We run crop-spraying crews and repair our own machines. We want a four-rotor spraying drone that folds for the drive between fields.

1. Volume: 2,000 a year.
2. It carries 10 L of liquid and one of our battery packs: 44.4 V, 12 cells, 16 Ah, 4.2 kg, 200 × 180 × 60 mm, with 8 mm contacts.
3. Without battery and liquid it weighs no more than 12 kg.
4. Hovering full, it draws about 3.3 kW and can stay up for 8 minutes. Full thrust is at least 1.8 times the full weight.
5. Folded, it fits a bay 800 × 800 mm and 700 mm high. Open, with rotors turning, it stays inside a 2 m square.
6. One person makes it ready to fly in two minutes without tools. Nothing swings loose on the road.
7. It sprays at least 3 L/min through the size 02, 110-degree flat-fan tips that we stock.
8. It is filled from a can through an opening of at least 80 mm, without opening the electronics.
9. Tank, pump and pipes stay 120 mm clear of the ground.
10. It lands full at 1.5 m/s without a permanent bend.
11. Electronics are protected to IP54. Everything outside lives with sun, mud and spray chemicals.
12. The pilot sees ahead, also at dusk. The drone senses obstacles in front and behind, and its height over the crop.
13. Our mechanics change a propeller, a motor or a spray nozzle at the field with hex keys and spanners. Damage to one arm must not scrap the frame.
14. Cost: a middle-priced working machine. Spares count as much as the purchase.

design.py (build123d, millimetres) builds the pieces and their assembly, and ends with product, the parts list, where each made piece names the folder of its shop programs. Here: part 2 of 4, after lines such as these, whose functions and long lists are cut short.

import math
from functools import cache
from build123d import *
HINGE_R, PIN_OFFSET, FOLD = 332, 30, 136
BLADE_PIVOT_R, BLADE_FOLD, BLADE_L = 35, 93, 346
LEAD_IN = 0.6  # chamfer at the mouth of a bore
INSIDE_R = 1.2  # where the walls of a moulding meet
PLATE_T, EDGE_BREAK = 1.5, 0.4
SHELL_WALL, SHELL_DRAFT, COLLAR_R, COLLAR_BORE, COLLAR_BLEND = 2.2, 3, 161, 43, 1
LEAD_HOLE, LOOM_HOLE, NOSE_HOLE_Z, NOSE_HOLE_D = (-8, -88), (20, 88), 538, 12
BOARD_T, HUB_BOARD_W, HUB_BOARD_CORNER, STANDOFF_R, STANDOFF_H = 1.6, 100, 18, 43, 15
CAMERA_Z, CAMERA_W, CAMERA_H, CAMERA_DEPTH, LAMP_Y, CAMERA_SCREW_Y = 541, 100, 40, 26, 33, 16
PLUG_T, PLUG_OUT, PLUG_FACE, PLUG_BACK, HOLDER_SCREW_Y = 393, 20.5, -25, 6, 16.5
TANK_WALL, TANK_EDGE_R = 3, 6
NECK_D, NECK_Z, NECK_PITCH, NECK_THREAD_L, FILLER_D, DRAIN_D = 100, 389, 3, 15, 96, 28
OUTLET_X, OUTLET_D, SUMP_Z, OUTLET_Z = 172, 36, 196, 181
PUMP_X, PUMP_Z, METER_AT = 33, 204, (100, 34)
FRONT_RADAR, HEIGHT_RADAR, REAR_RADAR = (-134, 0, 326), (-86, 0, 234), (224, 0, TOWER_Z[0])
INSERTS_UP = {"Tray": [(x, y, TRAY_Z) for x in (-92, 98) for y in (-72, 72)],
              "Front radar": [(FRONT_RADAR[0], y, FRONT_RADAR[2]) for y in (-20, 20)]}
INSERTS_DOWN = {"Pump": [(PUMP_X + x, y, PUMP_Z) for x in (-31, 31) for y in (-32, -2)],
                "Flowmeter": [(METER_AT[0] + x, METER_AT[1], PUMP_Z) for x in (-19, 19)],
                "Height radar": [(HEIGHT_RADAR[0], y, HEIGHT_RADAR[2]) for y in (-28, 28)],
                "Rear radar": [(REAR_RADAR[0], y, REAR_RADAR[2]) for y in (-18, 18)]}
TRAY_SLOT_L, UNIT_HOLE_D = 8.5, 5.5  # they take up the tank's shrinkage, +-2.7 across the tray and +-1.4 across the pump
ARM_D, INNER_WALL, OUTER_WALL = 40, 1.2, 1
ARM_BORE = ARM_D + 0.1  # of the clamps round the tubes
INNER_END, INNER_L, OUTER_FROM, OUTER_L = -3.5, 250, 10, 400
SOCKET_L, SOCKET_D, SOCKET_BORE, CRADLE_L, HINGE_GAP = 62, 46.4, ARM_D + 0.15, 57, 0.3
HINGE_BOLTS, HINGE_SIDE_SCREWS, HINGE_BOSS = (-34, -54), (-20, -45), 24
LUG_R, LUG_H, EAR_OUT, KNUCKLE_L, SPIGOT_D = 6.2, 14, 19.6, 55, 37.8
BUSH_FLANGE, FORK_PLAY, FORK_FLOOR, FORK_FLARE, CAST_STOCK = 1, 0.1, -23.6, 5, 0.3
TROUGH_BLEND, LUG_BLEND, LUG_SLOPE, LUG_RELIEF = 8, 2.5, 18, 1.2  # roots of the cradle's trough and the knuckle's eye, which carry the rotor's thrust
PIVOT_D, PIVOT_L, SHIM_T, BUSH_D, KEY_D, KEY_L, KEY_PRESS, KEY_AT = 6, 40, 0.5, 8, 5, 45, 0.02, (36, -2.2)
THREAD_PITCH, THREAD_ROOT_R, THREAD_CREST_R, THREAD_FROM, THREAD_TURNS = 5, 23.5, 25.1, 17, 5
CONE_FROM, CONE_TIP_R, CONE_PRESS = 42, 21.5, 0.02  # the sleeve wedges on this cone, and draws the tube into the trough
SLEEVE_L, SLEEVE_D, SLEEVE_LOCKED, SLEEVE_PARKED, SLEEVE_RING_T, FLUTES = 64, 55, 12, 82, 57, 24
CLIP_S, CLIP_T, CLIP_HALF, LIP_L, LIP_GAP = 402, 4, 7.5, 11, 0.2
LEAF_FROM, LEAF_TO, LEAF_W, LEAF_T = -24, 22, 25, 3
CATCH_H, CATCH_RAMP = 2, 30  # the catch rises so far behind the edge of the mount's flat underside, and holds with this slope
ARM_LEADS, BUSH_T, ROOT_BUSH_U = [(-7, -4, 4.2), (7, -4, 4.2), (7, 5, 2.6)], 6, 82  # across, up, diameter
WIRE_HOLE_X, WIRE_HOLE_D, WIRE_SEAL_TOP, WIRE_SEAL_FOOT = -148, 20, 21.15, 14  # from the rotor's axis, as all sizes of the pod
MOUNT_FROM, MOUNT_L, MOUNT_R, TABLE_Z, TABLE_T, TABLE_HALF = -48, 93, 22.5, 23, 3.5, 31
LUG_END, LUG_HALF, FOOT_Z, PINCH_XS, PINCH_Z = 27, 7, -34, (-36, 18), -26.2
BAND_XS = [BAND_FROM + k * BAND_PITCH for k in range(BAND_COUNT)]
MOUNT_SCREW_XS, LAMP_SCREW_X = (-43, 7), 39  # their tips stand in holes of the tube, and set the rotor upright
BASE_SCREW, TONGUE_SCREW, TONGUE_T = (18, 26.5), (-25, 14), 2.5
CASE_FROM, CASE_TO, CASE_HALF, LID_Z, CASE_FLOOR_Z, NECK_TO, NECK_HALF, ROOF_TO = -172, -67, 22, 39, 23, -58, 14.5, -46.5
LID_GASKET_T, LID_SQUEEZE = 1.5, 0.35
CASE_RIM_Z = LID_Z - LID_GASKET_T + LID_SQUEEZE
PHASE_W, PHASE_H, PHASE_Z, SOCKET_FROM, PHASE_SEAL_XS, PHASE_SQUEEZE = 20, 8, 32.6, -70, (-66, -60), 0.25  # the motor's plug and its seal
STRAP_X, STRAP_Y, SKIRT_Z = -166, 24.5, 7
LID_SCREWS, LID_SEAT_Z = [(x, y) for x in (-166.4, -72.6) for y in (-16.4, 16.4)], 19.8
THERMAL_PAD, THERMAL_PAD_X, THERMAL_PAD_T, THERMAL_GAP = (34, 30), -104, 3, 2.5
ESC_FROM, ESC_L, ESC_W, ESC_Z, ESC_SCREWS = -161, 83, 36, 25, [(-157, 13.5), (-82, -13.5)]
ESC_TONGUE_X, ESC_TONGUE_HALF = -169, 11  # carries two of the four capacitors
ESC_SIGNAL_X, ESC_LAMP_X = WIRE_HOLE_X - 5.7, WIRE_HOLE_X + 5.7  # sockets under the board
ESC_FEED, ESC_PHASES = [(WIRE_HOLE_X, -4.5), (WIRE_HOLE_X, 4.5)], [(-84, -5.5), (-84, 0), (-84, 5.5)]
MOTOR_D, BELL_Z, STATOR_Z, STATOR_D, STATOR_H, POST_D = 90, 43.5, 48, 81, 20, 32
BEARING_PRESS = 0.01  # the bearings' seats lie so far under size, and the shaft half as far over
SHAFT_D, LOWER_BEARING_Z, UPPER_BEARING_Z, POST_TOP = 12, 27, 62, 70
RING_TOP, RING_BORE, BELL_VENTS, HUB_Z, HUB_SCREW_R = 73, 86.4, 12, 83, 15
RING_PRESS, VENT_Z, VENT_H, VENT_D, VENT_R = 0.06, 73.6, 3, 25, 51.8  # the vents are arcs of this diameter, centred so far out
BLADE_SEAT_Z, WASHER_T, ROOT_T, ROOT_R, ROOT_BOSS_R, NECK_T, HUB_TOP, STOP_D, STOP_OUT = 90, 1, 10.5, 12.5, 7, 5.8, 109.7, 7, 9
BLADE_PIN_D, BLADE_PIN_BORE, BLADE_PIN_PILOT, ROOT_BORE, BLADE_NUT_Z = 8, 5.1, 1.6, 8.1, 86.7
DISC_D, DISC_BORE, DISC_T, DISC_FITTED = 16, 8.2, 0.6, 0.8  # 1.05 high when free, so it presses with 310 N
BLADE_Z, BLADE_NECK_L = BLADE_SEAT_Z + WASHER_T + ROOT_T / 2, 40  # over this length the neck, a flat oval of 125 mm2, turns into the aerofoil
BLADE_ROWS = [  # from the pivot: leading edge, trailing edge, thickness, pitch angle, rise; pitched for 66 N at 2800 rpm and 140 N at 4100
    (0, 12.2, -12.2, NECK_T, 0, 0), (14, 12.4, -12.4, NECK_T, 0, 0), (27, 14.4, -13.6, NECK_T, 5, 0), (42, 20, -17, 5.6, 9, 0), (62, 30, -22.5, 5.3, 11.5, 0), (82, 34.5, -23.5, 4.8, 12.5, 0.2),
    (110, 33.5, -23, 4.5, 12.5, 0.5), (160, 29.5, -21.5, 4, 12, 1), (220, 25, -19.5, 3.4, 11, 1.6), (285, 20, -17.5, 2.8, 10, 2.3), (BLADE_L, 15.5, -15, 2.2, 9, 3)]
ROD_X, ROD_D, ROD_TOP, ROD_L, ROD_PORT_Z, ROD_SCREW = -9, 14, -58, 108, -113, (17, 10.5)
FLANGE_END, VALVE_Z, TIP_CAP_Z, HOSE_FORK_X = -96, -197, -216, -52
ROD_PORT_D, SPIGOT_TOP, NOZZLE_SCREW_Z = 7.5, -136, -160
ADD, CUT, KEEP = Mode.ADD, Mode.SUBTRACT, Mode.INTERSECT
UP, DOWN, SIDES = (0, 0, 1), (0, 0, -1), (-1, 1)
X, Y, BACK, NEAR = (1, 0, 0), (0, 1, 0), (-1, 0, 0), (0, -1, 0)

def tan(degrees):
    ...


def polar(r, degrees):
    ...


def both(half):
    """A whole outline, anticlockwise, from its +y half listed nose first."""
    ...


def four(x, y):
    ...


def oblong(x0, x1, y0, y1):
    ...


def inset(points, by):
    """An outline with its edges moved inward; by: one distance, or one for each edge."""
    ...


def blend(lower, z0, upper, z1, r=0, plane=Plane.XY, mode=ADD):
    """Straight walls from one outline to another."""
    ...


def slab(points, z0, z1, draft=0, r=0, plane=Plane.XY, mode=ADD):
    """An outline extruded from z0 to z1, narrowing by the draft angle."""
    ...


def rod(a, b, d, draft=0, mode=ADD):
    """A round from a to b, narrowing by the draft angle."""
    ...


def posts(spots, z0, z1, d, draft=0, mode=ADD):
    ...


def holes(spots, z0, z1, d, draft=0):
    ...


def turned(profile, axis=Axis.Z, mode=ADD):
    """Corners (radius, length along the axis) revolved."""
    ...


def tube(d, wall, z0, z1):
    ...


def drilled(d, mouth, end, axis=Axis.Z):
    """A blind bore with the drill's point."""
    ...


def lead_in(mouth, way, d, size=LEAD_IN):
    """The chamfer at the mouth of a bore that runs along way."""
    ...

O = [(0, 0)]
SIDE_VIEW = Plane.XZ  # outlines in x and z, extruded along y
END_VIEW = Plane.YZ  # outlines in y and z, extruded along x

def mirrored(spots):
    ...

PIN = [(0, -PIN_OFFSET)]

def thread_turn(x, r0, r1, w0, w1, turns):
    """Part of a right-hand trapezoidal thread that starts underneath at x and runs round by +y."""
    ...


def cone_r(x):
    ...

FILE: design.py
@cache
def make_hinge_knuckle(as_cast=False):
    root = LUG_R / math.cos(math.radians(LUG_SLOPE)) - PIN_OFFSET
    lug = [(0, -12), (0, root, LUG_BLEND), (-LUG_R, root - LUG_R * tan(LUG_SLOPE), 6), (-LUG_R, -LUG_R - PIN_OFFSET, 6), (LUG_R, -LUG_R - PIN_OFFSET, 6), (9.8, -22, 6), (9.8, -12)]
    spigot, high = SPIGOT_D / 2 + CAST_STOCK * as_cast, LUG_H + CAST_STOCK
    with BuildPart() as knuckle:
        for s in SIDES:
            slab(lug, 0, s * high, 0.6)
        turned([(0, 0), (ARM_D / 2, 0), (ARM_D / 2, OUTER_FROM), (spigot, OUTER_FROM), (spigot, KNUCKLE_L - 1 - CAST_STOCK * as_cast), (SPIGOT_D / 2 - 1, KNUCKLE_L), (0, KNUCKLE_L)], Axis.X)
        turned([(0, 0), (18.4, 0), (17.4, 0.6), (17, 2), (16.4, KNUCKLE_L), (0, KNUCKLE_L)], Axis.X, CUT)  # flared for the loom
        for s in SIDES:
            holes([(4.8, -21.8)], s * high, s * 3, 4.6, 2)  # cored, for an even wall
        if as_cast:
            for s in SIDES:
                holes(PIN, s * high, 0, BUSH_D - 0.6, 1)
        else:
            for s in SIDES:
                slab(oblong(-12, 12, -45, FORK_FLOOR), s * LUG_H, s * 20, mode=CUT)  # seats of the bushes' flanges
            holes(PIN, -LUG_H, LUG_H, BUSH_D)
            holes([KEY_AT], -ARM_D, ARM_D, KEY_D - KEY_PRESS)  # the key pin's ends meet the cradle's edges, which keeps the open trough from twisting
    return knuckle.part


SLEEVE_BORE_R, SLEEVE_GROOVE_R, SLEEVE_THREAD_L, SLEEVE_RELIEF_T = THREAD_ROOT_R + 0.2, THREAD_CREST_R + 0.25, 23, 31
THREAD_CHAMFER = (SLEEVE_GROOVE_R - SLEEVE_BORE_R) / tan(30)  # at both ends, to the root, so that the thread runs out without a feather edge
SLEEVE_CREST = [(SLEEVE_GROOVE_R, 0), (SLEEVE_BORE_R, THREAD_CHAMFER), (SLEEVE_BORE_R, SLEEVE_THREAD_L - THREAD_CHAMFER), (SLEEVE_GROOVE_R, SLEEVE_THREAD_L)]
SLEEVE_CONE = [(cone_r(SLEEVE_LOCKED + t) - CONE_PRESS, t) for t in (SLEEVE_RELIEF_T, CRADLE_L - SLEEVE_LOCKED + 3)]  # it runs on past the cradle's tip, so that it can take up wear
SLEEVE_NOSE_R, SLEEVE_NOSE_T, RING_GROOVE = ARM_BORE / 2, SLEEVE_CONE[1][1] + 2, (21.65, 2.8)


@cache
def make_lock_sleeve(as_moulded=False):
    """x from its mouth."""
    nose, (wide, narrow), groove = SLEEVE_NOSE_R, SLEEVE_CONE, [SLEEVE_RING_T + s * RING_GROOVE[1] / 2 for s in SIDES]
    if as_moulded:
        inside = [(SLEEVE_BORE_R - 0.2, 0), (wide[0] - 0.25, wide[1]), (narrow[0] - 0.3, narrow[1]), (nose - 0.25, SLEEVE_NOSE_T), (nose - 0.45, SLEEVE_L)]
    else:
        inside = [*SLEEVE_CREST, (SLEEVE_GROOVE_R, SLEEVE_RELIEF_T), wide, narrow, (nose, SLEEVE_NOSE_T),
                  (nose, groove[0]), (RING_GROOVE[0], groove[0]), (RING_GROOVE[0], groove[1]), (nose, groove[1]), (nose, SLEEVE_L)]
    with BuildPart() as sleeve:
        turned([(SLEEVE_D / 2, 0), (SLEEVE_D / 2 - 0.4, 38), (24, 54), (23.6, SLEEVE_L, 1), *inside[::-1]], Axis.X)
        with Locations(*[Rot(360 * k / FLUTES, 0, 0) for k in range(FLUTES)]):
            slab(oblong(-1.9, 1.9, SLEEVE_D / 2 - 1.4, SLEEVE_D / 2 + 0.6), 0, 37, 0.6, plane=END_VIEW)
        if not as_moulded:
            for k in range(-2, 4):
                add(thread_turn(THREAD_FROM - SLEEVE_LOCKED + k * THREAD_PITCH, SLEEVE_BORE_R - 0.4, SLEEVE_GROOVE_R - 0.01, 3.3, 2.15, 1), mode=CUT)
    return sleeve.part


FOLDED = Pos(0, -PIN_OFFSET) * Rot(0, 0, -FOLD) * Pos(0, PIN_OFFSET)  # the outer arm on its hinge
CLIP_FRAME = Pos(-HINGE_R, 0) * Rot(0, 0, 90) * Pos(HINGE_R, 0) * FOLDED * Pos(CLIP_S, 0)  # the next arm's tip, seen from a hinge
CLIP_BOLTS = [tuple((CLIP_FRAME.inverse() * Pos(x, 0)).position)[:2] for x in HINGE_BOLTS]
CLIP_SOLE, CATCH, LIP_Z = -HINGE_BOSS - CLIP_T, (LUG_HALF + CATCH_H / tan(CATCH_RAMP), CATCH_H - MOUNT_R), TABLE_Z + LIP_GAP
LEAF_Z = CLIP_SOLE + LEAF_T


@cache
def clip_throat():
    """The room between leaf, post and lip."""
    tip = LIP_L - TABLE_HALF
    with BuildPart() as throat:
        slab([(-TABLE_HALF, -HINGE_BOSS, 2), (LEAF_FROM - 1, LEAF_Z, 6), (tip + 0.5, LEAF_Z), (tip + 2, LEAF_Z + 1), (tip + 2, LIP_Z + 2.6), (tip - 3, LIP_Z), (-TABLE_HALF, LIP_Z)],
             -CLIP_HALF - 1, LEAF_W - CLIP_HALF + 1, -0.6, plane=END_VIEW)
    return throat.part


@cache
def make_arm_clip():
    """A C round the next arm's motor mount, whose axis is x: a lip over the table, and below a leaf whose catch lets go at about 50 N."""
    top, (a, b), (y, z), half = -HINGE_BOSS, CLIP_BOLTS, CATCH, CLIP_HALF
    post, crown = -TABLE_HALF - CLIP_T - 0.5, LIP_Z + CLIP_T
    with BuildPart() as clip:
        slab([(-half, LEAF_TO + 2, 2), (-half, b[1] - 8, 6), (b[0] + 4, b[1] - 8, 6), (a[0] + 12, a[1], 6), (LEAF_W - half, post + 2, 10), (LEAF_W - half, LEAF_TO + 2, 2)], CLIP_SOLE, top, 1)
        slab(oblong(-LEAF_W, LEAF_W, LEAF_FROM + 2, LEAF_TO + 4), LEAF_Z, top, mode=CUT)
        for x in (-4, half - 1.7):  # two ribs make the catch
            blend(oblong(x - 1.3, x + 1.3, y - (z - LEAF_Z) / tan(CATCH_RAMP), LEAF_TO), LEAF_Z, oblong(x - 1.1, x + 1.1, y, y + 2), z)
        blend(oblong(0.2 - half, half - 0.2, post, 0.6 - TABLE_HALF), top, oblong(0.8 - half, half - 0.8, post + 0.6, -TABLE_HALF - 0.1), crown)  # post
        slab(oblong(0.3 - half, half - 0.3, post + 1, 2.5 - TABLE_HALF), top, top + 2.5, 2)
        slab(oblong(-0.5, half - 0.8, post + 1, LIP_L - TABLE_HALF), LIP_Z - 1, crown, 0.6)  # lip
        blend(oblong(-0.3, 2.7, post - 12, post + 2), top, oblong(0.3, 2.1, post - 0.5, post + 2), crown - 1)  # ribs
        for x, end in ((-4.6, b[1]), (2.4, a[1] - 4), (11, a[1] + 8)):
            blend(oblong(x - 1.3, x + 1.3, end - 2, LEAF_FROM - 0.5), CLIP_SOLE, oblong(x - 1.1, x + 1.1, end + 8, -TABLE_HALF), CLIP_SOLE - 7)
        add(clip_throat(), mode=CUT)
        holes(CLIP_BOLTS, CLIP_SOLE, top, 4.4)
    return clip.part


@cache
def make_cable_bush():  # laid on the leads once they are drawn through; grips them and shuts the tube's inner end
    with BuildPart() as bush:
        rod((0, 0, 0), (BUSH_T, 0, 0), ARM_D - 1, 3)
        for y, z, d in ARM_LEADS:
            rod((0, y, z), (BUSH_T, y, z), d - 0.3, mode=CUT)
            slab(oblong(y, math.copysign(ARM_D, y), z - 0.4, z + 0.4), 0, BUSH_T, plane=END_VIEW, mode=CUT)  # the lead is laid in from the side
    return bush.part


SEAL_LEADS = [(0, y, 4.2) for _, y in ESC_FEED] + [(ESC_SIGNAL_X - WIRE_HOLE_X, 0, 2.6), (ESC_LAMP_X - WIRE_HOLE_X, 0, 2)]


@cache
def make_wire_seal():  # a cup, threaded on the controller's leads before their plugs, and squeezed 0.35 between tube and case
    with BuildPart() as saddle:
        posts(O, 12, WIRE_SEAL_TOP, WIRE_HOLE_D + 7, 2)
        rod((-20, 0, 0), (20, 0, 0), ARM_D, mode=CUT)
    with BuildPart() as seal:
        add(saddle.part)
        posts(O, WIRE_SEAL_TOP, WIRE_SEAL_FOOT, WIRE_HOLE_D + 0.5, 1)
        holes(O, WIRE_SEAL_TOP, WIRE_SEAL_FOOT + 3, WIRE_HOLE_D - 3, 1)
        for x, y, d in SEAL_LEADS:
            holes([(x, y)], WIRE_SEAL_FOOT, WIRE_SEAL_TOP, d - 0.3)
    return seal.part


# ---- Motor pod: the rotor's axis is z, x runs outward along the tube
MOUNT_TO = MOUNT_FROM + MOUNT_L
BAND_PATH_R, BAND_ANGLES, SLIT, FOOT_HALF, FOOT_T = MOUNT_R + 0.7, (-48, 30), 1.5, 14, 4


@cache
def make_motor_mount(as_extruded=False):
    with BuildPart() as mount:
        rod((MOUNT_FROM, 0, 0), (MOUNT_TO, 0, 0), 2 * MOUNT_R)
        half = [(16, 14), (18, TABLE_Z - TABLE_T, 1.5), (TABLE_HALF, TABLE_Z - TABLE_T, 1), (TABLE_HALF, TABLE_Z, 1)]
        slab(half + [(-y, *rest) for y, *rest in half[::-1]], MOUNT_FROM, MOUNT_TO, plane=END_VIEW)
        half = [(FOOT_HALF, FOOT_Z, 0.6), (FOOT_HALF, FOOT_Z + FOOT_T, 0.6), (LUG_HALF, FOOT_Z + FOOT_T), (LUG_HALF, -19)]
        slab(half + [(-y, *rest) for y, *rest in half[::-1]], MOUNT_FROM, MOUNT_TO, plane=END_VIEW)
        rod((MOUNT_FROM, 0, 0), (MOUNT_TO, 0, 0), ARM_BORE, mode=CUT)
        if not as_extruded:
            lead_in((MOUNT_FROM, 0, 0), X, ARM_BORE)
            for x in (*MOUNT_SCREW_XS, LAMP_SCREW_X):
                rod((x, -MOUNT_R, 0), (x, MOUNT_R, 0), 3, mode=CUT)
            slab([(LUG_END, -40), (MOUNT_TO + 1, -40), (MOUNT_TO + 1, -MOUNT_R), (LUG_END, -MOUNT_R, 4)], -20, 20, plane=SIDE_VIEW, mode=CUT)
            slab(oblong(MOUNT_FROM, MOUNT_TO, -SLIT / 2, SLIT / 2), -40, -15, mode=CUT)
            for x in BAND_XS:
                for s in SIDES:
                    ends = [(x, s * polar(BAND_PATH_R, a)[0], polar(BAND_PATH_R, a)[1]) for a in BAND_ANGLES]
                    section = Face(Wire.make_circle(1.5, Plane(ends[0], x_dir=Vector(0, *ends[0][1:]), z_dir=Vector(1, 0, 0).cross(Vector(0, *ends[0][1:])))))
                    add(Solid.revolve(section, BAND_ANGLES[1] - BAND_ANGLES[0], Axis((0, 0, 0), (s, 0, 0))), mode=CUT)
                    with Locations(*ends):
                        Sphere(1.52, rotation=(0, 90, 0), mode=CUT)
            for x in PINCH_XS:
                rod((x, 0, PINCH_Z), (x, LUG_HALF, PINCH_Z), 4.5, mode=CUT)
                rod((x, 0, PINCH_Z), (x, -LUG_HALF, PINCH_Z), 4, mode=CUT)
            holes(four(*BASE_SCREW), TABLE_Z - TABLE_T, TABLE_Z, 4.5)
            holes(mirrored([TONGUE_SCREW]), 12, TABLE_Z, 3)
            holes([(ROD_X + x, y) for x, y in four(*ROD_SCREW)], FOOT_Z, FOOT_Z + FOOT_T, 3)
    return mount.part


CASE_PLAN, CASE_WAIST_Z = oblong(CASE_FROM, CASE_TO, -CASE_HALF, CASE_HALF), TABLE_Z + TONGUE_T
CASE_ROOM = both([(CASE_FROM + 1.8, 12.6), (ESC_FROM - 1.6, 12.6), (ESC_FROM - 1.6, CASE_HALF - 1.8), (ESC_FROM + ESC_L + 1.6, CASE_HALF - 1.8), (ESC_FROM + ESC_L + 1.6, 12.6), (CASE_TO - 1.8, 12.6)])
CHANNEL_HALF, CHANNEL_DRAFT, LAND_D = NECK_HALF - 2.2, 2.6, 5.2


@cache
def make_controller_case(as_cast=False):
    with BuildPart() as case:
        for z in (CASE_RIM_Z, SKIRT_Z):
            slab(inset(CASE_PLAN, -0.35), CASE_WAIST_Z, z, 1.5, r=3)
        slab(oblong(CASE_TO - 3, NECK_TO + 0.35, -NECK_HALF - 0.35, NECK_HALF + 0.35), CASE_WAIST_Z, CASE_RIM_Z, 1.5, r=1)  # neck round the motor's socket
        slab(oblong(CASE_TO - 3, TONGUE_SCREW[0] + 5, -18.5, 18.5), CASE_WAIST_Z, TABLE_Z, 3, r=2)
        posts(mirrored([(STRAP_X, STRAP_Y - 0.5)]), CASE_WAIST_Z, SKIRT_Z, 8.4, 1.5)
        slab(CASE_ROOM, CASE_RIM_Z, CASE_FLOOR_Z, 2.4, r=2, mode=CUT)
        slab(oblong(CASE_TO - 5, NECK_TO + 2, 1.4 - CHANNEL_HALF, CHANNEL_HALF - 1.4), CASE_RIM_Z, CASE_WAIST_Z, CHANNEL_DRAFT, mode=CUT)
        slab(oblong(PHASE_SEAL_XS[0] - 0.6, PHASE_SEAL_XS[1] + 0.6, -CHANNEL_HALF, CHANNEL_HALF), CASE_RIM_Z, CASE_WAIST_Z, CHANNEL_DRAFT, mode=CUT)  # groove of the socket's seal
        posts(LID_SCREWS, CASE_RIM_Z, LID_Z, LAND_D, 5)  # the lid is drawn down on these, which sets the gasket's squeeze
        slab(inset(CASE_PLAN, 1.9), SKIRT_Z, CASE_FLOOR_Z - 2.2, 2.6, r=2, mode=CUT)
        slab(inset([(THERMAL_PAD_X + x / 2, y / 2) for x, y in four(*THERMAL_PAD)], -0.2), ESC_Z - THERMAL_GAP, CASE_FLOOR_Z, -10, r=2, mode=CUT)
        posts(LID_SCREWS, CASE_FLOOR_Z - 1, LID_SEAT_Z, 9, 6)
        posts(ESC_SCREWS, CASE_FLOOR_Z - 1, ESC_Z, 7, 5)
        posts(ESC_SCREWS, CASE_FLOOR_Z - 1, 18, 7, 5)
        rod((CASE_FROM - 1, 0, 0), (CASE_TO + 1, 0, 0), ARM_D, mode=CUT)
        holes([(WIRE_HOLE_X, 0)], CASE_FLOOR_Z, 20, 19, 5)
        if as_cast:
            holes(LID_SCREWS, LID_Z, CASE_WAIST_Z + 1, 3.1, 1.2)
        else:
            holes(LID_SCREWS, LID_SEAT_Z, LID_Z, 3.4)
            holes(ESC_SCREWS, 18, ESC_Z, 3)
            holes(mirrored([TONGUE_SCREW]), TABLE_Z, TABLE_Z + TONGUE_T, 3.4)
            holes(mirrored([(STRAP_X, STRAP_Y)]), SKIRT_Z, SKIRT_Z + 8, 3)
            holes(mirrored([(STRAP_X, STRAP_Y)]), SKIRT_Z, SKIRT_Z + 10, 2.5)
    return case.part


@cache
def make_lid_gasket():
    with BuildPart() as gasket:
        slab(both([(CASE_FROM, CASE_HALF, 3), (CASE_TO, CASE_HALF, 3), (CASE_TO, NECK_HALF), (NECK_TO, NECK_HALF, 1)]), 0, LID_GASKET_T)
        slab(inset(CASE_ROOM, 0.8), 0, LID_GASKET_T, r=1.5, mode=CUT)
        holes(LID_SCREWS, 0, LID_GASKET_T, LAND_D + 0.2)
    return gasket.part


@cache
def make_phase_seal():  # squeezed all round between neck, lid gasket and socket
    low, high = CASE_WAIST_Z - PHASE_SQUEEZE, CASE_RIM_Z + PHASE_SQUEEZE
    wide = CHANNEL_HALF + PHASE_SQUEEZE
    narrow = wide - (high - low) * tan(CHANNEL_DRAFT)
    with BuildPart() as seal:
        slab([(-narrow, low), (narrow, low), (wide, high), (-wide, high)], *PHASE_SEAL_XS, 0.6, plane=END_VIEW)
        slab(inset([(y, PHASE_Z + z) for y, z in four(PHASE_W / 2, PHASE_H / 2)], 0.2), *PHASE_SEAL_XS, -0.6, r=1.8, plane=END_VIEW, mode=CUT)
    return seal.part


@cache
def lid_room():
    z = LID_Z
    with BuildPart() as room:
        slab(both([(CASE_FROM + 2.6, 12), (-162.4, 12), (-162.4, 19.4), (-123, 19.4)]), z, z + 7, 8, r=1.5)
        slab(oblong(-161, -124.4, -17.4, 17.4), z + 7, z + 15.8, 24, r=2)
        slab(oblong(-76.6, CASE_TO - 2.6, -11, 11), z, z + 6.6, 6, r=1)
    return room.part


@cache
def make_controller_lid(as_cast=False):
    z = LID_Z
    with BuildPart() as lid:
        slab(CASE_PLAN, z, z + 9, 8, r=3)
        slab(oblong(CASE_TO - 3, ROOF_TO, -NECK_HALF, NECK_HALF), z, z + 2.2, 3, r=1)  # roof over the motor's plug
        slab(oblong(CASE_FROM + 3, -122, -19.5, 19.5), z + 8, z + 18, 24, r=3)  # hump over the capacitors
        slab(oblong(-120, -79, -15, 15), z + 9, z + 2.2, 4, r=2, mode=CUT)
        with Locations((-99.5, 0)), GridLocations(1, 5, 1, 5):  # cooling fins
            slab(oblong(-21.5, 21.5, -1, 1), z + 2, z + 8.6, 3)
        add(lid_room(), mode=CUT)
        if not as_cast:
            holes(LID_SCREWS, z, z + 6.6, 3)
            holes(LID_SCREWS, z, z + 7.4, 2.5)
    return lid.part


ESC_PLAN = both([(ESC_TONGUE_X, ESC_TONGUE_HALF - 1), (ESC_TONGUE_X + 1, ESC_TONGUE_HALF), (ESC_FROM, ESC_TONGUE_HALF), (ESC_FROM, ESC_W / 2), (ESC_FROM + ESC_L, ESC_W / 2)])


@cache
def make_controller_board():
    with BuildPart() as board:
        slab(ESC_PLAN, 0, BOARD_T)
        holes(ESC_SCREWS, 0, BOARD_T, 3.2)
        holes(ESC_FEED + ESC_PHASES, 0, BOARD_T, 3)
    return board.part


STRAP_TOP, STRAP_SEAT, STRAP_FLARE = SKIRT_Z - 0.8, -2, 5


@cache
def strap_room():
    """The tube's seat, with a mouth that flares from it."""
    y, z = polar(ARM_D / 2, -STRAP_FLARE)
    wide = y + (STRAP_TOP - z) * tan(STRAP_FLARE)
    with BuildPart() as room:
        with BuildSketch(END_VIEW):
            with BuildLine():
                ThreePointArc((-y, z), (0, -ARM_D / 2), (y, z))
                Polyline((y, z), (wide, STRAP_TOP), (-wide, STRAP_TOP), (-y, z))
            make_face()
        extrude(amount=ARM_D, both=True)
    return room.part


@cache
def make_controller_strap():
    with BuildPart() as strap:
        rod((-7, 0, 0), (7, 0, 0), 46)
        slab(oblong(-7, 7, -23.2, 23.2), STRAP_TOP, 0, 1)
        slab(oblong(-6.4, 6.4, -30, 30), STRAP_TOP, -24, 1, mode=KEEP)
        posts(mirrored([(0, STRAP_Y)]), STRAP_TOP, STRAP_SEAT, 8.6, 1)
        add(strap_room(), mode=CUT)
        holes(mirrored([(0, STRAP_Y)]), STRAP_SEAT, -20, 6, -1)
        holes(mirrored([(0, STRAP_Y)]), STRAP_SEAT, STRAP_TOP, 3.4)
    return strap.part


BASE_RIM_Z, CIRCLIP_GROOVE = BELL_Z - 1, (LOWER_BEARING_Z - 1.3, LOWER_BEARING_Z)


@cache
def base_notch():  # way for the phase leads
    with BuildPart() as notch:
        slab(oblong(-50, -38, -10, 10), BASE_RIM_Z, 30.4, 3)
    return notch.part


@cache
def make_motor_base(as_cast=False):
    upper, lower = ((d - BEARING_PRESS) / 2 for d in (24, 28))  # seats of bearings 6901 and 6001
    if as_cast:
        post = [(17.2, STATOR_Z + 0.4), (POST_D / 2 + 0.9, STATOR_Z + 0.4), (POST_D / 2 + 0.4, POST_TOP), (10, POST_TOP), (10.2, 67.6), (11.1, 67.6), (12, 34.6), (13.2, 34.6), (13.7, TABLE_Z)]
    else:
        post = [(17.2, STATOR_Z), (POST_D / 2 - 0.02, STATOR_Z), (POST_D / 2 - 0.02, POST_TOP - 0.5), (POST_D / 2 - 0.52, POST_TOP), (10.6, POST_TOP), (10.6, UPPER_BEARING_Z + 6), (upper, UPPER_BEARING_Z + 6),
                (upper, UPPER_BEARING_Z - 1), (12.4, UPPER_BEARING_Z - 2), (12.4, LOWER_BEARING_Z + 8), (lower, LOWER_BEARING_Z + 8),
                (lower, CIRCLIP_GROOVE[1]), (14.7, CIRCLIP_GROOVE[1]), (14.7, CIRCLIP_GROOVE[0]), (lower, CIRCLIP_GROOVE[0]), (lower, TABLE_Z + 0.5), (14.5, TABLE_Z)]
    with BuildPart() as base:
        turned([(17.4, TABLE_Z), (17.7, 28), (43, 28), (MOTOR_D / 2 + 0.2, 31), (MOTOR_D / 2 + 0.6, BASE_RIM_Z), (43.6, BASE_RIM_Z), (43, 32), (41.6, 30.4), (18, 30.4), *post])
        posts(four(*BASE_SCREW), 29, TABLE_Z, 9, 3)
        posts(four(*BASE_SCREW), 29, 33, 9, 4)
        with PolarLocations(0, 2):
            with Locations(Rot(0, 0, 90)):
                slab([(23, -5), (39, -9), (39, 9), (23, 5)], 30.4, 28, 6, r=2, mode=CUT)  # cooling air
        slab([(23, -8), (39, -14), (39, 14), (23, 8)], 30.4, 28, 6, r=2, mode=CUT)
        add(base_notch(), mode=CUT)
        if not as_cast:
            holes(four(*BASE_SCREW), TABLE_Z, 33, 4)
    return base.part


HUB_SCREWS = [polar(HUB_SCREW_R, 45 + 90 * k) for k in range(4)]
BELL_SPIGOT_Z, BELL_SPIGOT_D, BELL_NOSE_Z = 68.5, RING_BORE + RING_PRESS, UPPER_BEARING_Z + 6
BELL_VENT_SPOTS = [polar(VENT_R, 360 * (k + 0.5) / BELL_VENTS) for k in range(BELL_VENTS)]


@cache
def make_bell_cap(as_cast=False):
    """The magnet ring is pressed on its unbroken spigot, with retaining compound."""
    stock, r = 0.4 * as_cast, BELL_SPIGOT_D / 2
    bore = [(SHAFT_D / 2 - 0.3, BELL_NOSE_Z - stock), (SHAFT_D / 2 - 1, HUB_Z)] if as_cast else [(SHAFT_D / 2, BELL_NOSE_Z), (SHAFT_D / 2, HUB_Z)]
    spigot = [(r + 0.5, RING_TOP - stock), (r + 0.3, BELL_SPIGOT_Z)] if as_cast else [(r, RING_TOP), (r, BELL_SPIGOT_Z + LEAD_IN), (r - LEAD_IN, BELL_SPIGOT_Z)]
    with BuildPart() as cap:
        turned([*bore, (22, HUB_Z), (29, 79.3), (MOTOR_D / 2 - 1, 79), (MOTOR_D / 2 - 0.1, 78), (MOTOR_D / 2, RING_TOP - stock), *spigot,
                (41.2, BELL_SPIGOT_Z), (40.8, 76.8), (28.5, 77), (21.5, HUB_Z - 2.5), (9.6, HUB_Z - 2.5), (9.2, 71), (7.8, 70.6), (7.6, BELL_NOSE_Z - stock)])
        posts(HUB_SCREWS, HUB_Z - 1, 75.5, 7.4, 4)
        with PolarLocations(0, 6):
            slab(oblong(8.5, 41.5, -1.1, 1.1), 78.6, 74.5, 4)
            slab(oblong(8.4, 25.8, -1.15, 1.15), 80.7, 78.6, 1)
        if not as_cast:
            holes(BELL_VENT_SPOTS, VENT_Z, VENT_Z + VENT_H, VENT_D)
            holes(HUB_SCREWS, 75.5, HUB_Z, 3)
    return cap.part


SHAFT_END, SHAFT_HEAD, SHAFT_GROOVE, SHAFT_PRESS = LOWER_BEARING_Z - 2.6, (16, 2.5), (11.5, 1.1), 0.04
SHAFT_SEAT, SPACER_D, SPACER_BORE, SPACER_L = SHAFT_D + BEARING_PRESS / 2, 15, SHAFT_D + 0.1, UPPER_BEARING_Z - LOWER_BEARING_Z - 8


@cache
def make_rotor_shaft():
    r, tight, root, groove = SHAFT_SEAT / 2, (SHAFT_D + SHAFT_PRESS) / 2, SHAFT_GROOVE[0] / 2, (LOWER_BEARING_Z - SHAFT_GROOVE[1], LOWER_BEARING_Z)
    with BuildPart() as shaft:
        turned([(0, SHAFT_END), (r - 0.4, SHAFT_END), (r, SHAFT_END + 0.4), (r, groove[0]), (root, groove[0]), (root, groove[1]), (r, groove[1]), (r, BELL_NOSE_Z + 1), (tight, BELL_NOSE_Z + 2),
                (tight, HUB_Z), (SHAFT_HEAD[0] / 2, HUB_Z), (SHAFT_HEAD[0] / 2, HUB_Z + SHAFT_HEAD[1]), (0, HUB_Z + SHAFT_HEAD[1])])
    return shaft.part


@cache
def make_bearing_spacer():  # passes the rotor's weight on to the lower bearing and its circlip
    with BuildPart() as spacer:
        tube(SPACER_D, (SPACER_D - SPACER_BORE) / 2, 0, SPACER_L)
        lead_in((0, 0, SPACER_L), DOWN, SPACER_BORE, 0.3)
    return spacer.part


PIVOTS = [(s * BLADE_PIVOT_R, 0) for s in SIDES]
STOP_IN = (BLADE_ROWS[1][1] + STOP_D / 2) / math.sin(math.radians(BLADE_FOLD)) + STOP_OUT * tan(BLADE_FOLD - 90)
HUB_DECK, ROOT_TOP = HUB_Z + 4, BLADE_Z + ROOT_T / 2
HUB_CAP_Z = ROOT_TOP + WASHER_T + SHIM_T + DISC_FITTED
BLADE_PIN_Z, BLADE_PIN_L = BLADE_SEAT_Z - BLADE_PIN_PILOT, HUB_CAP_Z - BLADE_SEAT_Z + 2 * BLADE_PIN_PILOT
BLADE_PIN_SEAT, BLADE_PIN_EDGE, BLADE_BOLT_HOLE, BLADE_BOLT_HEAD = BLADE_PIN_D + 0.02, 0.2, 5.3, 11.2

@cache
def make_hub_base(as_cast=False):
    with BuildPart() as hub:
        slab(both([(-BLADE_PIVOT_R - 10, 8), (-25, 16.5), (25, 16.5), (BLADE_PIVOT_R + 10, 8)]), HUB_Z, HUB_DECK, 3, r=6)
        posts(PIVOTS, HUB_Z + 1, BLADE_SEAT_Z, 17.4, 3)
        posts(PIVOTS, HUB_Z, HUB_Z - 2.5, 13.6, 5)
        posts(four(BLADE_PIVOT_R - STOP_IN, STOP_OUT), HUB_DECK, BLADE_Z + 2, STOP_D + 2 * (BLADE_Z - HUB_DECK) * tan(2) - 0.1, 2)  # stops of the folded blades
        with Locations(*PIVOTS):
            slab(hexagon(8.1), BLADE_NUT_Z, HUB_Z - 2.5, -1.5, mode=CUT)  # holds the lock nut
        holes(O, HUB_Z, HUB_DECK, SHAFT_HEAD[0] + 0.1 - 0.7 * as_cast, 4 * as_cast)
        if not as_cast:
            holes(PIVOTS, BLADE_NUT_Z, BLADE_SEAT_Z, BLADE_BOLT_HOLE)
            holes(PIVOTS, BLADE_PIN_Z, BLADE_SEAT_Z, BLADE_PIN_SEAT)
            holes(HUB_SCREWS, HUB_Z, HUB_DECK, 3.4)
    return hub.part


@cache
def make_hub_cap(as_cast=False):
    with BuildPart() as cap:
        slab(both([(-BLADE_PIVOT_R, 8), (0, 6), (BLADE_PIVOT_R, 8)]), HUB_CAP_Z, HUB_CAP_Z + 3.4, 4)
        with Locations(*PIVOTS):
            turned([(0, HUB_CAP_Z), (9.5, HUB_CAP_Z), (9.2, HUB_TOP, 1.8), (0, HUB_TOP)])
        posts(O, HUB_CAP_Z, HUB_Z + SHAFT_HEAD[1] + 0.2, 5.6, 2)
        if not as_cast:
            holes(PIVOTS, HUB_CAP_Z, HUB_TOP, BLADE_BOLT_HOLE)
            holes(PIVOTS, HUB_CAP_Z, HUB_CAP_Z + BLADE_PIN_PILOT, BLADE_PIN_SEAT)
            holes(PIVOTS, HUB_TOP, HUB_TOP - 3.2, BLADE_BOLT_HEAD, 45)  # countersunk for ISO 10642
    return cap.part


@cache
def make_blade_pin():
    """A hollow pin, seated in hub base and cap and clamped between them by its bolt at 3 N m."""
    r, bore, edge = BLADE_PIN_D / 2, BLADE_PIN_BORE / 2, BLADE_PIN_EDGE
    with BuildPart() as pin:
        turned([(bore, 0), (r - edge, 0), (r, edge), (r, BLADE_PIN_L - edge), (r - edge, BLADE_PIN_L), (bore, BLADE_PIN_L)])
    return pin.part


def blade_stations(count=26):
    """Rows at even steps on a smooth curve through the given ones."""
    rates = [[(v - u) / (b[0] - a[0]) for u, v in zip(a, b)] for a, b in zip(BLADE_ROWS, BLADE_ROWS[1:])]
    slopes = [rates[0], *([2 * p * q / (p + q) if p * q > 0 else 0 for p, q in zip(a, b)] for a, b in zip(rates, rates[1:])), rates[-1]]
    for i in range(count):
        x = BLADE_ROWS[0][0] + (BLADE_L - BLADE_ROWS[0][0]) * i / (count - 1)
        k = max(j for j in range(len(rates)) if BLADE_ROWS[j][0] <= x)
        h = BLADE_ROWS[k + 1][0] - BLADE_ROWS[k][0]
        t = (x - BLADE_ROWS[k][0]) / h
        yield [(1 + 2 * t) * (1 - t) ** 2 * a + t * (1 - t) ** 2 * h * p + t * t * (3 - 2 * t) * b + t * t * (t - 1) * h * q for a, b, p, q in zip(BLADE_ROWS[k], BLADE_ROWS[k + 1], slopes[k], slopes[k + 1])]


def blade_section(row):
    """Upper and lower points from the nose back, and the camber line, across the blade."""
    x, lead, trail, thick, pitch, rise = row
    chord, upper, lower, middle = lead - trail, [], [], []
    oval = math.cos(math.pi / 2 * min(1, max(0, x - ROOT_R) / BLADE_NECK_L)) ** 2
    for f in (0, 0.015, 0.06, 0.15, 0.3, 0.5, 0.75, 0.9, 1):
        y = lead - f * chord
        z = rise + y * tan(pitch) + 0.16 * chord * f * (1 - f) * (1 - oval)
        half = (thick - 0.3) * (1.4845 * math.sqrt(f) - 0.63 * f - 1.758 * f ** 2 + 1.4215 * f ** 3 - 0.518 * f ** 4) + 0.45 * math.sqrt(f)
        half += oval * (thick / 2 * math.sqrt(1 - (1.98 * f - 1) ** 4) - half)
        upper.append(Vector(x, y, z + half)), lower.append(Vector(x, y, z - half)), middle.append(Vector(x, y, z))
    return upper, lower, middle


@cache
def make_blade_ccw(as_moulded=False):
    """30 inch; x runs out from the pivot and the leading edge is +y. Blades are paired by weight to 0.1 g, and each propeller is balanced when built."""
    wires = []
    for row in blade_stations():
        upper, lower, _ = blade_section(row)
        wires.append(Wire([Edge.make_spline(upper[::-1] + lower[1:], parameters=list(range(2 * len(upper) - 1))), Edge.make_line(lower[-1], upper[-1])]))
    with BuildPart() as blade:
        add(Solid.make_loft(wires))
        eye = [(ROOT_R - 0.1, NECK_T / 2 + 0.05, 1.5), (ROOT_BOSS_R + 0.05, NECK_T / 2 + 0.05, 0.5), (ROOT_BOSS_R, ROOT_T / 2), (0, ROOT_T / 2)]
        turned([(r, -z, *rest) for r, z, *rest in eye[::-1]] + [(ROOT_R, 0)] + eye)
        holes(O, -ROOT_T, ROOT_T, ROOT_BORE - 0.3 * as_moulded)
    return blade.part


@cache
def make_blade_cw(as_moulded=False):
    with BuildPart() as blade:
        add(make_blade_ccw(as_moulded))
        mirror(about=Plane.XZ, mode=Mode.REPLACE)
    return blade.part


LAMP_SEAT, LAMP_SPIGOT_L, LAMP_SCREW_Z = 4, 11, LAMP_SCREW_X - MOUNT_TO


@cache
def lamp_room():
    with BuildPart() as room:
        turned([(0, 16), (13.8, 16, 2 * INSIDE_R), (16.8, 12.4, 2 * INSIDE_R), (17, 0), (17.15, -LAMP_SPIGOT_L), (0, -LAMP_SPIGOT_L)])
        with PolarLocations(0, 3, 45):
            blend(oblong(12, 18, -0.7, 0.7), LAMP_SEAT, oblong(11.6, 18, -0.85, 0.85), 16.5, mode=CUT)  # seat of the lamp
    return room.part


@cache
def make_lamp_cap(as_moulded=False):
    """z points out of the tube's end; two of the mount's screws hold it."""
    spigot = SPIGOT_D / 2 - 0.15
    with BuildPart() as cap:
        turned([(0, -LAMP_SPIGOT_L), (spigot - LEAD_IN, -LAMP_SPIGOT_L), (spigot - 0.12, 1 - LAMP_SPIGOT_L), (spigot, 0), (20.2, 0), (19.6, 13), (15, 18), (0, 18)])
        with PolarLocations(0, 12):
            blend(oblong(18, 21.2, -2.6, 2.6), 0, oblong(17.5, 20.8, -1.6, 1.6), 13.5)  # ribs
        add(lamp_room(), mode=CUT)
        if not as_moulded:
            rod((0, -ARM_D, LAMP_SCREW_Z), (0, ARM_D, LAMP_SCREW_Z), 3.2, mode=CUT)
    return cap.part


@cache
def make_rod_flange(as_moulded=False):
    with BuildPart() as flange:
        slab(oblong(-26, 26, -19, 19), FOOT_Z, FOOT_Z - 3.5, 2, r=7)
        slab(oblong(HOSE_FORK_X, -24, -6.5, 6.5), FOOT_Z, FOOT_Z - 3.5, 2)  # the hose snaps into this fork
        slab(oblong(HOSE_FORK_X - 2, -39, -3.3, 3.3), FOOT_Z - 3.5, FOOT_Z, 2, r=1.5, mode=CUT)
        posts(mirrored([(HOSE_FORK_X - 2, 5.7)]), FOOT_Z, FOOT_Z - 4.5, 6, 2)
        turned([(0, FOOT_Z - 1), (16.6, FOOT_Z - 1), (16.2, -53, 2), (10.1, -53), (9.5, FLANGE_END), (0, FLANGE_END)])
        turned([(0, FOOT_Z), (13.8, FOOT_Z), (13.4, -50, 1), (5.2, -50), (5, ROD_TOP), (0, ROD_TOP)], mode=CUT)
        holes(O, FLANGE_END, ROD_TOP, ROD_D - 0.2, 0.6)
        lead_in((0, 0, FLANGE_END), UP, ROD_D + 0.1)
        if not as_moulded:
            drilled(ROD_D + 0.1, FLANGE_END, ROD_TOP)
        holes(four(*ROD_SCREW), FOOT_Z, FOOT_Z - 3.5, 3.4)
    return flange.part


@cache
def make_drop_rod():
    with BuildPart() as drop:
        tube(ROD_D, 1, ROD_TOP - ROD_L, ROD_TOP)
        rod((-1, 0, ROD_PORT_Z - ROD_D / 2 + 1), (-ROD_D, 0, ROD_PORT_Z + ROD_D / 2), ROD_PORT_D, mode=CUT)  # the hose slants in and runs down inside
        rod((0, 0, NOZZLE_SCREW_Z), (0, -ROD_D, NOZZLE_SCREW_Z), 3.2, mode=CUT)
    return drop.part


# ---- Standard parts
HEADS = {"ISO4762": {3: (5.5, 3), 4: (7, 4), 5: (8.5, 5)}, "ISO7380": {3: (5.7, 1.65), 4: (7.6, 2.2)}, "TAPPING": {2.9: (5.5, 2.4)}}
NUTS = {3: (5.5, 2.4, 4), 4: (7, 3.2, 5), 5: (8, 4.7, 6.2)}


def hexagon(af):
    return [polar(af / math.sqrt(3), 60 * k) for k in range(6)]


@cache
def make_screw(kind, d, length):
    head, high = HEADS[kind][d]
    crown = [(head / 2, 0.9 * high), (0.45 * head, high)] if kind == "ISO4762" else [(head / 2, 0.15 * high), (0.42 * head, 0.6 * high), (0.24 * head, high)]
    tip = (0.3, 0.8 * d) if kind == "TAPPING" else (0.38 * d, 0.12 * d)
    with BuildPart() as screw:
        turned([(0, -length), (tip[0], -length), (d / 2, tip[1] - length), (d / 2, 0), (head / 2, 0), *crown, (0, high)])
        slab(hexagon((0.8 if kind == "ISO4762" else 0.62) * d), 0.45 * high, high, mode=CUT)
    return screw.part


@cache
def make_dowel():
    r = KEY_D / 2
    with BuildPart() as dowel:
        turned([(0, 0), (r - 0.5, 0), (r, 0.5), (r, KEY_L - 0.5), (r - 0.5, KEY_L), (0, KEY_L)])
    return dowel.part


@cache
def make_countersunk_screw(d, length):
    with BuildPart() as screw:
        turned([(0, -length), (0.4 * d, -length), (d / 2, 0.1 * d - length), (d / 2, -0.62 * d), (1.12 * d, 0), (0, 0)])
        slab(hexagon(0.6 * d), -0.4 * d, 0, mode=CUT)
    return screw.part


@cache
def make_disc_spring():
    rise = DISC_FITTED - DISC_T
    with BuildPart() as spring:
        turned([(DISC_BORE / 2, 0), (DISC_D / 2, rise), (DISC_D / 2, DISC_FITTED), (DISC_BORE / 2, DISC_T)])
    return spring.part


@cache
def make_tie(d, reach):
    """Closed round a tube and a hose that lies so far along +y."""
    r = d / 2
    with BuildPart() as tie:
        for grown, mode in ((1.2, ADD), (0, CUT)):
            (u, v), big, small = polar(1, math.degrees(math.asin((r - 3) / reach))), r + grown, 3 + grown
            right, left = ([Vector(s * big * u, big * v), Vector(s * small * u, reach + small * v)] for s in (1, -1))
            loop = Wire([Edge.make_line(*right), Edge.make_three_point_arc(right[1], (0, reach + small), left[1]), Edge.make_line(*left[::-1]), Edge.make_three_point_arc(left[0], (0, -big), right[0])])
            add(Solid.extrude(Face(Pos(0, 0, -1.8) * loop), (0, 0, 3.6)), mode=mode)
        slab(oblong(r + 0.4, r + 4.6, -4.4, 2), -3.1, 3.1, r=0.8)  # ratchet head
    return tie.part


@cache
def make_lock_nut(d):
    af, body, high = NUTS[d]
    with BuildPart() as nut:
        slab(hexagon(af), 0, body)
        rod((0, 0, body), (0, 0, high), 0.94 * af, 15)
        holes(O, 0, high, d)
    return nut.part


@cache
def make_ring(bore, d, z0, z1):
    """Washers, inserts and bearing rings."""
    with BuildPart() as ring:
        tube(d, (d - bore) / 2, z0, z1)
    return ring.part


@cache
def make_clinch_nut():
    with BuildPart() as nut:
        turned([(1.5, -0.9), (2.1, -0.9), (2.1, 0), (3.15, 0), (3.15, 1.5), (1.5, 1.5)])
    return nut.part


@cache
def make_standoff():
    with BuildPart() as standoff:
        slab(hexagon(5.5), 0, STANDOFF_H)
        holes(O, 0, STANDOFF_H, 3)
    return standoff.part


@cache
def make_o_ring():
    with BuildPart() as ring:
        Torus(20.75, 1)
    return ring.part


@cache
def make_pivot_bush():
    bore, r = PIVOT_D / 2 + 0.02, BUSH_D / 2 + 0.02  # sold over size, for an H7 seat
    with BuildPart() as bush:
        turned([(bore, -7), (r - 0.3, -7), (r, -6.5), (r, 0), (6, 0), (6, BUSH_FLANGE), (bore + 0.3, BUSH_FLANGE), (bore, BUSH_FLANGE - 0.3)])
    return bush.part


@cache
def make_shoulder_screw(length):
    with BuildPart() as screw:
        turned([(0, -9.5), (2, -9.5), (2.5, -9), (2.5, -2.4), (1.93, -2.4), (1.93, 0), (3, 0), (3, length), (5, length), (5, length + 4.1), (4.6, length + 4.5), (0, length + 4.5)])
        slab(hexagon(3), length + 2.1, length + 4.5, mode=CUT)
    return screw.part


@cache
def make_shaft_circlip():
    with BuildPart() as clip:
        posts([(0, 0.36)], 0, 1, 14.4)
        slab(oblong(-5, 5, -8.6, -4), 0, 1, r=1)
        holes(O, 0, 1, 11.5)
        slab(oblong(-1.65, 1.65, -10, 0), 0, 1, mode=CUT)
        holes([(s * 3.3, -6.8) for s in SIDES], 0, 1, 1.7)
    return clip.part


@cache
def make_bore_circlip():
    with BuildPart() as clip:
        posts(O, 0, 1.2, 29.4)
        holes([(0, -0.58)], 0, 1.2, 24.8)
        slab(oblong(-6.6, 6.6, -13.1, -9.6), 0, 1.2)
        slab(oblong(-2.7, 2.7, -16, 0), 0, 1.2, mode=CUT)
        holes([(s * 4.7, -11.3) for s in SIDES], 0, 1.2, 2)
    return clip.part


@cache
def make_lead_grommet():
    with BuildPart() as grommet:
        turned([(7.5, -2), (12.5, -2, 1), (12.5, 0), (10, 0), (10, PLATE_T), (12.5, PLATE_T), (12.5, PLATE_T + 2, 1), (7.5, PLATE_T + 2)])
    return grommet.part


NOSE_LEADS = [(-2, 3), (2.2, 2)]  # across, diameter: the camera's supply and its video


@cache
def make_nose_grommet():
    r, t = NOSE_HOLE_D / 2, SHELL_WALL
    with BuildPart() as grommet:
        turned([(4.5, -1.8), (r + 2, -1.8, 1), (r + 2, 0), (r + 0.15, 0), (r + 0.15, t), (r + 0.9, t), (r - 0.3, t + 2.5), (4.5, t + 2.5), (4.5, t - 0.5), (0, t - 0.5), (0, 0.5), (4.5, 0.5)])
        for y, d in NOSE_LEADS:
            holes([(y, 0)], 0, t, d - 0.2)
    return grommet.part


# ---- Bought units
@cache
def make_box(length, width, height, r=2):
    with BuildPart() as box:
        slab(four(length / 2, width / 2), 0, height, r=r)
    return box.part


@cache
def make_stator():  # 36 wound teeth on a spoked carrier
    top = STATOR_Z + STATOR_H
    with BuildPart() as stator:
        tube(58, 3.5, STATOR_Z, top)
        tube(POST_D + 5, 2.5, STATOR_Z, top)
        with PolarLocations(0, 6):
            slab(oblong(17.5, 26.5, -1.5, 1.5), STATOR_Z, top)
        with PolarLocations(0, 36):
            slab([(28, -1.2), (39.2, -1.2), (39.2, -2.7), (STATOR_D / 2 - 0.1, -2.7), (STATOR_D / 2 - 0.1, 2.7), (39.2, 2.7), (39.2, 1.2), (28, 1.2)], STATOR_Z, top)
    return stator.part


@cache
def make_winding():
    with BuildPart() as winding:
        with PolarLocations(0, 36):
            slab(oblong(-2.4, 2.4, STATOR_Z - 3.5, STATOR_Z + STATOR_H + 3.5), 29.6, 39.1, plane=END_VIEW)
        tube(64, 2, STATOR_Z - 4.5, STATOR_Z - 3)  # the phases' connections
        with PolarLocations(0, 36):
            slab(oblong(29, 40, -1.2, 1.2), STATOR_Z, STATOR_Z + STATOR_H, mode=CUT)
    return winding.part


@cache
def make_magnet_ring():  # 40 magnets in a steel ring
    with BuildPart() as ring:
        tube(MOTOR_D, (MOTOR_D - RING_BORE) / 2, BELL_Z, RING_TOP)
        with PolarLocations(0, 40):
            slab(oblong(STATOR_D / 2 + 0.5, RING_BORE / 2 + 0.3, -2.7, 2.7), STATOR_Z, STATOR_Z + STATOR_H)
    return ring.part


@cache
def make_tip_lamp():
    with BuildPart() as lamp:
        turned([(0, LAMP_SEAT - 2), (15, LAMP_SEAT - 2), (15, LAMP_SEAT), (6, LAMP_SEAT), (5, LAMP_SEAT + 7, 4), (0, LAMP_SEAT + 7)])
        slab(four(4, 2.5), LAMP_SEAT - 2, LAMP_SEAT - 9, r=0.5)  # keyed socket
    return lamp.part


@cache
def make_head_lamp():
    back = CAMERA_DEPTH - 2
    with BuildPart() as lamp:
        turned([(0, back - 12), (11, back - 12), (11, back), (9.4, back), (9.4, back + 1.5), (8.4, back + 1.5), (3.5, back - 3), (0, back - 2)])
    return lamp.part


@cache
def make_camera():
    front = CAMERA_DEPTH + 4
    with BuildPart() as camera:
        slab(four(9.5, 9.5), 6, 20, r=2)
        turned([(0, 20), (9, 20), (9, front), (7.4, front), (7.4, front + 2), (5.5, front + 2), (5, front + 1), (0, front + 2)])
    return camera.part


@cache
def make_flight_controller():
    with BuildPart() as unit:
        slab(four(36, 20), 0, 12, r=3)
        slab(oblong(-22, 22, -19, 19), 12, 20, 10, r=3)
        for s in SIDES:
            with Locations((s * 30, 0)), GridLocations(1, 9, 1, 4):
                slab(four(2.5, 3.5), 8, 12, mode=CUT)  # keyed sockets
    return unit.part


@cache
def make_gnss():
    with BuildPart() as unit:
        turned([(0, 0), (17, 0), (17, 14, 5), (0, 14)])
    return unit.part


@cache
def make_arm_plug():
    """An XT60 socket with its plug in it, lying on the board."""
    with BuildPart() as plug:
        slab([(-7.8, 0), (7.8, 0), (7.8, 5.5), (5.3, 8), (-7.8, 8)], 0, 25, plane=END_VIEW)
    return plug.part


def phase_section(wall=0.0):
    """One corner is cut, as a key."""
    w, h = PHASE_W / 2 - wall, PHASE_H / 2 - wall
    return [(-w, PHASE_Z - h), (w, PHASE_Z - h), *([(w, PHASE_Z + h - 1.5), (w - 1.5, PHASE_Z + h)] if wall else [(w, PHASE_Z + h)]), (-w, PHASE_Z + h)]


@cache
def make_phase_socket():
    with BuildPart() as socket:
        slab(phase_section(), SOCKET_FROM, NECK_TO + 1, r=2, plane=END_VIEW)
        slab(phase_section(1.2), NECK_TO - 6, NECK_TO + 1, plane=END_VIEW, mode=CUT)
    return socket.part


@cache
def make_phase_plug():
    with BuildPart() as plug:
        slab(phase_section(), NECK_TO + 1, ROOF_TO, r=2, plane=END_VIEW)
        slab(phase_section(1.19), NECK_TO - 5.5, NECK_TO + 1, plane=END_VIEW)
    return plug.part


@cache
def make_main_plug():
    with BuildPart() as plug:
        slab(oblong(-PLUG_OUT - 6.1, -PLUG_OUT + 6.1, -17.1, 17.1), PLUG_FACE - 1, PLUG_BACK, r=2, plane=END_VIEW)
        slab(oblong(-PLUG_OUT - 4.8, -PLUG_OUT + 4.8, -15.8, 15.8), PLUG_FACE - 1, PLUG_FACE + 12, r=2, plane=END_VIEW, mode=CUT)
        for s in SIDES:
            rod((PLUG_FACE + 12, -PLUG_OUT, s * 9), (PLUG_FACE + 1, -PLUG_OUT, s * 9), 8)
    return plug.part


def ears(spots, origin, z0, z1):
    holes([(x - origin[0], y - origin[1]) for x, y, _ in spots], z0, z1, UNIT_HOLE_D)


PUMP_AXIS_Z, PUMP_PORTS, PUMP_PORT_X = -29, (14, 42), -60


@cache
def make_pump():
    z = PUMP_AXIS_Z
    with BuildPart() as pump:
        slab(oblong(-37, 37, -39, 5), -3, 0, r=4)
        slab(oblong(-12, 12, -39, 5), -8, -3)
        turned([(0, -45), (25.5, -45, 2), (25.5, -8), (26, -8), (26, 6), (0, 6)], Axis((0, 0, z), (0, 1, 0)))
        slab(oblong(-25, 25, z - 24, z + 24), -6, -34, r=8, plane=SIDE_VIEW)  # diaphragm housing
        slab(oblong(-22, 22, z - 21, z + 21), -34, -50, r=7, plane=SIDE_VIEW)  # valve head
        for x, h in four(19, 18):
            rod((x, 34, z + h), (x, 52, z + h), 8)
        rod((0, -18, z - 20), (0, -18, z - 34), 7)  # cable gland
        for y in PUMP_PORTS:
            rod((-20, y, z), (PUMP_PORT_X + 24, y, z), 11)
            rod((PUMP_PORT_X + 24, y, z), (PUMP_PORT_X, y, z), 14)
            rod((PUMP_PORT_X, y, z), (-24, y, z), 6, mode=CUT)
        turned([(0, -45), (4.05, -45), (4.05, -38), (15.5, -38), (15.5, -10), (4.05, -10), (4.05, 2), (11, 2), (11, 14), (0, 14)], Axis((0, 0, z), (0, 1, 0)), CUT)  # room of the rotor
        ears(INSERTS_DOWN["Pump"], (PUMP_X, 0), -3, 0)
    return pump.part


@cache
def make_pump_rotor():
    with BuildPart() as rotor:
        turned([(0, -44.6), (4, -44.6), (4, -37.9), (15, -37.9), (15, -10.1), (4, -10.1), (4, 4), (0, 4)], Axis((0, 0, PUMP_AXIS_Z), (0, 1, 0)))
        rod((2, 4, PUMP_AXIS_Z), (2, 12, PUMP_AXIS_Z), 16)  # eccentric
    return rotor.part


METER_AXIS_Z, METER_PORT = -13, 27


@cache
def make_flowmeter():
    with BuildPart() as meter:
        slab(four(24, 7), -3, 0, r=5)
        posts(O, 0, -22, 28)
        rod((0, -METER_PORT, METER_AXIS_Z), (0, METER_PORT, METER_AXIS_Z), 8)
        rod((0, 10, METER_AXIS_Z), (0, METER_PORT, METER_AXIS_Z), 14)  # push-in inlet
        rod((0, -METER_PORT, METER_AXIS_Z), (0, METER_PORT, METER_AXIS_Z), 5, mode=CUT)
        ears(INSERTS_DOWN["Flowmeter"], METER_AT, -3, 0)
    return meter.part


TEE_REACH = 18


@cache
def make_hose_tee():
    with BuildPart() as tee:
        rod((0, -TEE_REACH, 0), (0, TEE_REACH, 0), 14)
        rod((0, 0, 0), (TEE_REACH, 0, 0), 13.6)
        rod((0, -TEE_REACH, 0), (0, TEE_REACH, 0), 6, mode=CUT)
        rod((0, 0, 0), (TEE_REACH, 0, 0), 5.6, mode=CUT)
        rod((0, 7, 0), (0, TEE_REACH, 0), 8, mode=CUT)
    return tee.part


Y_SPREAD, Y_HALF, Y_SEAT = 7, 17, 4


@cache
def make_y_fitting():
    with BuildPart() as fitting:
        posts(O, -Y_HALF, 0, 14)
        posts([(s * Y_SPREAD, 0) for s in SIDES], -3, Y_HALF, 12.6)
        posts([(s * Y_SPREAD, 0) for s in SIDES], Y_HALF, Y_HALF + 2, 9)
        posts([(s * Y_SPREAD, 0) for s in SIDES], Y_HALF + 2, Y_HALF + 3.5, 12)  # release collars
        holes(O, -Y_HALF, 1, 6)
        holes([(s * Y_SPREAD, 0) for s in SIDES], -1, Y_HALF, 4)
        holes(O, -Y_HALF, -Y_SEAT, 8.1)
        holes([(s * Y_SPREAD, 0) for s in SIDES], Y_SEAT, Y_HALF + 3.5, 6.1)
        rod((-Y_SPREAD, 0, 0.4), (Y_SPREAD, 0, 0.4), 3.6, mode=CUT)
    return fitting.part


OUTLET_SEAT, ELBOW_DROP, ELBOW_REACH = 164, 15.5, 21


@cache
def make_drain_spigot():
    with BuildPart() as spigot:
        turned([(12, OUTLET_Z), (OUTLET_D / 2, OUTLET_Z), (OUTLET_D / 2, SUMP_Z - 3), (21, SUMP_Z - 3), (21, SUMP_Z), (DRAIN_D / 2 - 0.02, SUMP_Z), (DRAIN_D / 2 - 0.1, SUMP_Z + TANK_WALL), (12, SUMP_Z + TANK_WALL)])
    return spigot.part


@cache
def make_outlet():
    r = OUTLET_D / 2
    with BuildPart() as outlet:
        turned([(3.5, OUTLET_SEAT + 8), (6.58, OUTLET_SEAT + 8), (6.58, OUTLET_SEAT), (9, OUTLET_SEAT), (10, OUTLET_Z - 4), (22, OUTLET_Z - 4, 1.5), (22, OUTLET_Z + 10), (r, OUTLET_Z + 10), (r, OUTLET_Z),
                (11, OUTLET_Z), (10, OUTLET_Z + 38), (0, OUTLET_Z + 38), (0, OUTLET_Z + 37), (9, OUTLET_Z + 37), (9.8, OUTLET_Z), (3.5, OUTLET_Z - 4)])
        with PolarLocations(0, 6):
            slab(oblong(8, 12, -2.5, 2.5), OUTLET_Z + 18, OUTLET_Z + 34, mode=CUT)  # windows of the strainer
    return outlet.part


@cache
def make_elbow():
    """G1/4 stud toward -z, 8 mm hose from +x."""
    with BuildPart() as elbow:
        slab(hexagon(16), 0, 5.5)
        posts(O, -7, 0, 13.16)
        posts(O, 5.5, ELBOW_DROP + 6, 15)
        fillet(elbow.edges().sort_by(Axis.Z)[-1], 5)
        rod((0, 0, ELBOW_DROP), (ELBOW_REACH, 0, ELBOW_DROP), 14)
        holes(O, -7, ELBOW_DROP + 2, 5.8)
        rod((0, 0, ELBOW_DROP), (ELBOW_REACH, 0, ELBOW_DROP), 5.6, mode=CUT)
    return elbow.part


@cache
def make_vent_valve():
    with BuildPart() as valve:
        turned([(1, -5), (2.6, -5), (3.4, -2.5), (3, -2.5), (3, 0), (5, 0), (5, 2), (2.5, 2), (2.5, 6), (4, 6), (4, 10, 1.5), (1, 10)])
    return valve.part


RADAR_GLAND = (-35, 20)


@cache
def make_front_radar():
    with BuildPart() as radar:
        slab([(-47, -53, 2), (-41, -57, 2), (-24.5, -57), (-11, -1), (-11, 0), (8, 0), (8, 3), (-34, 3, 4)], -31.5, 31.5, plane=SIDE_VIEW)
        posts([(-22, -10)], 3, 16, 10)  # breather
        posts([RADAR_GLAND], -57, -62, 7)  # cable gland
        ears(INSERTS_UP["Front radar"], FRONT_RADAR, 0, 3)
    return radar.part


def hung_radar(name, origin, length, width, depth):
    slab(four(length / 2, width / 2), 0, -depth, 2, r=5)
    holes([(x - origin[0], y - origin[1]) for x, y, _ in INSERTS_DOWN[name]], -3, -depth, 11)
    ears(INSERTS_DOWN[name], origin, -3, 0)
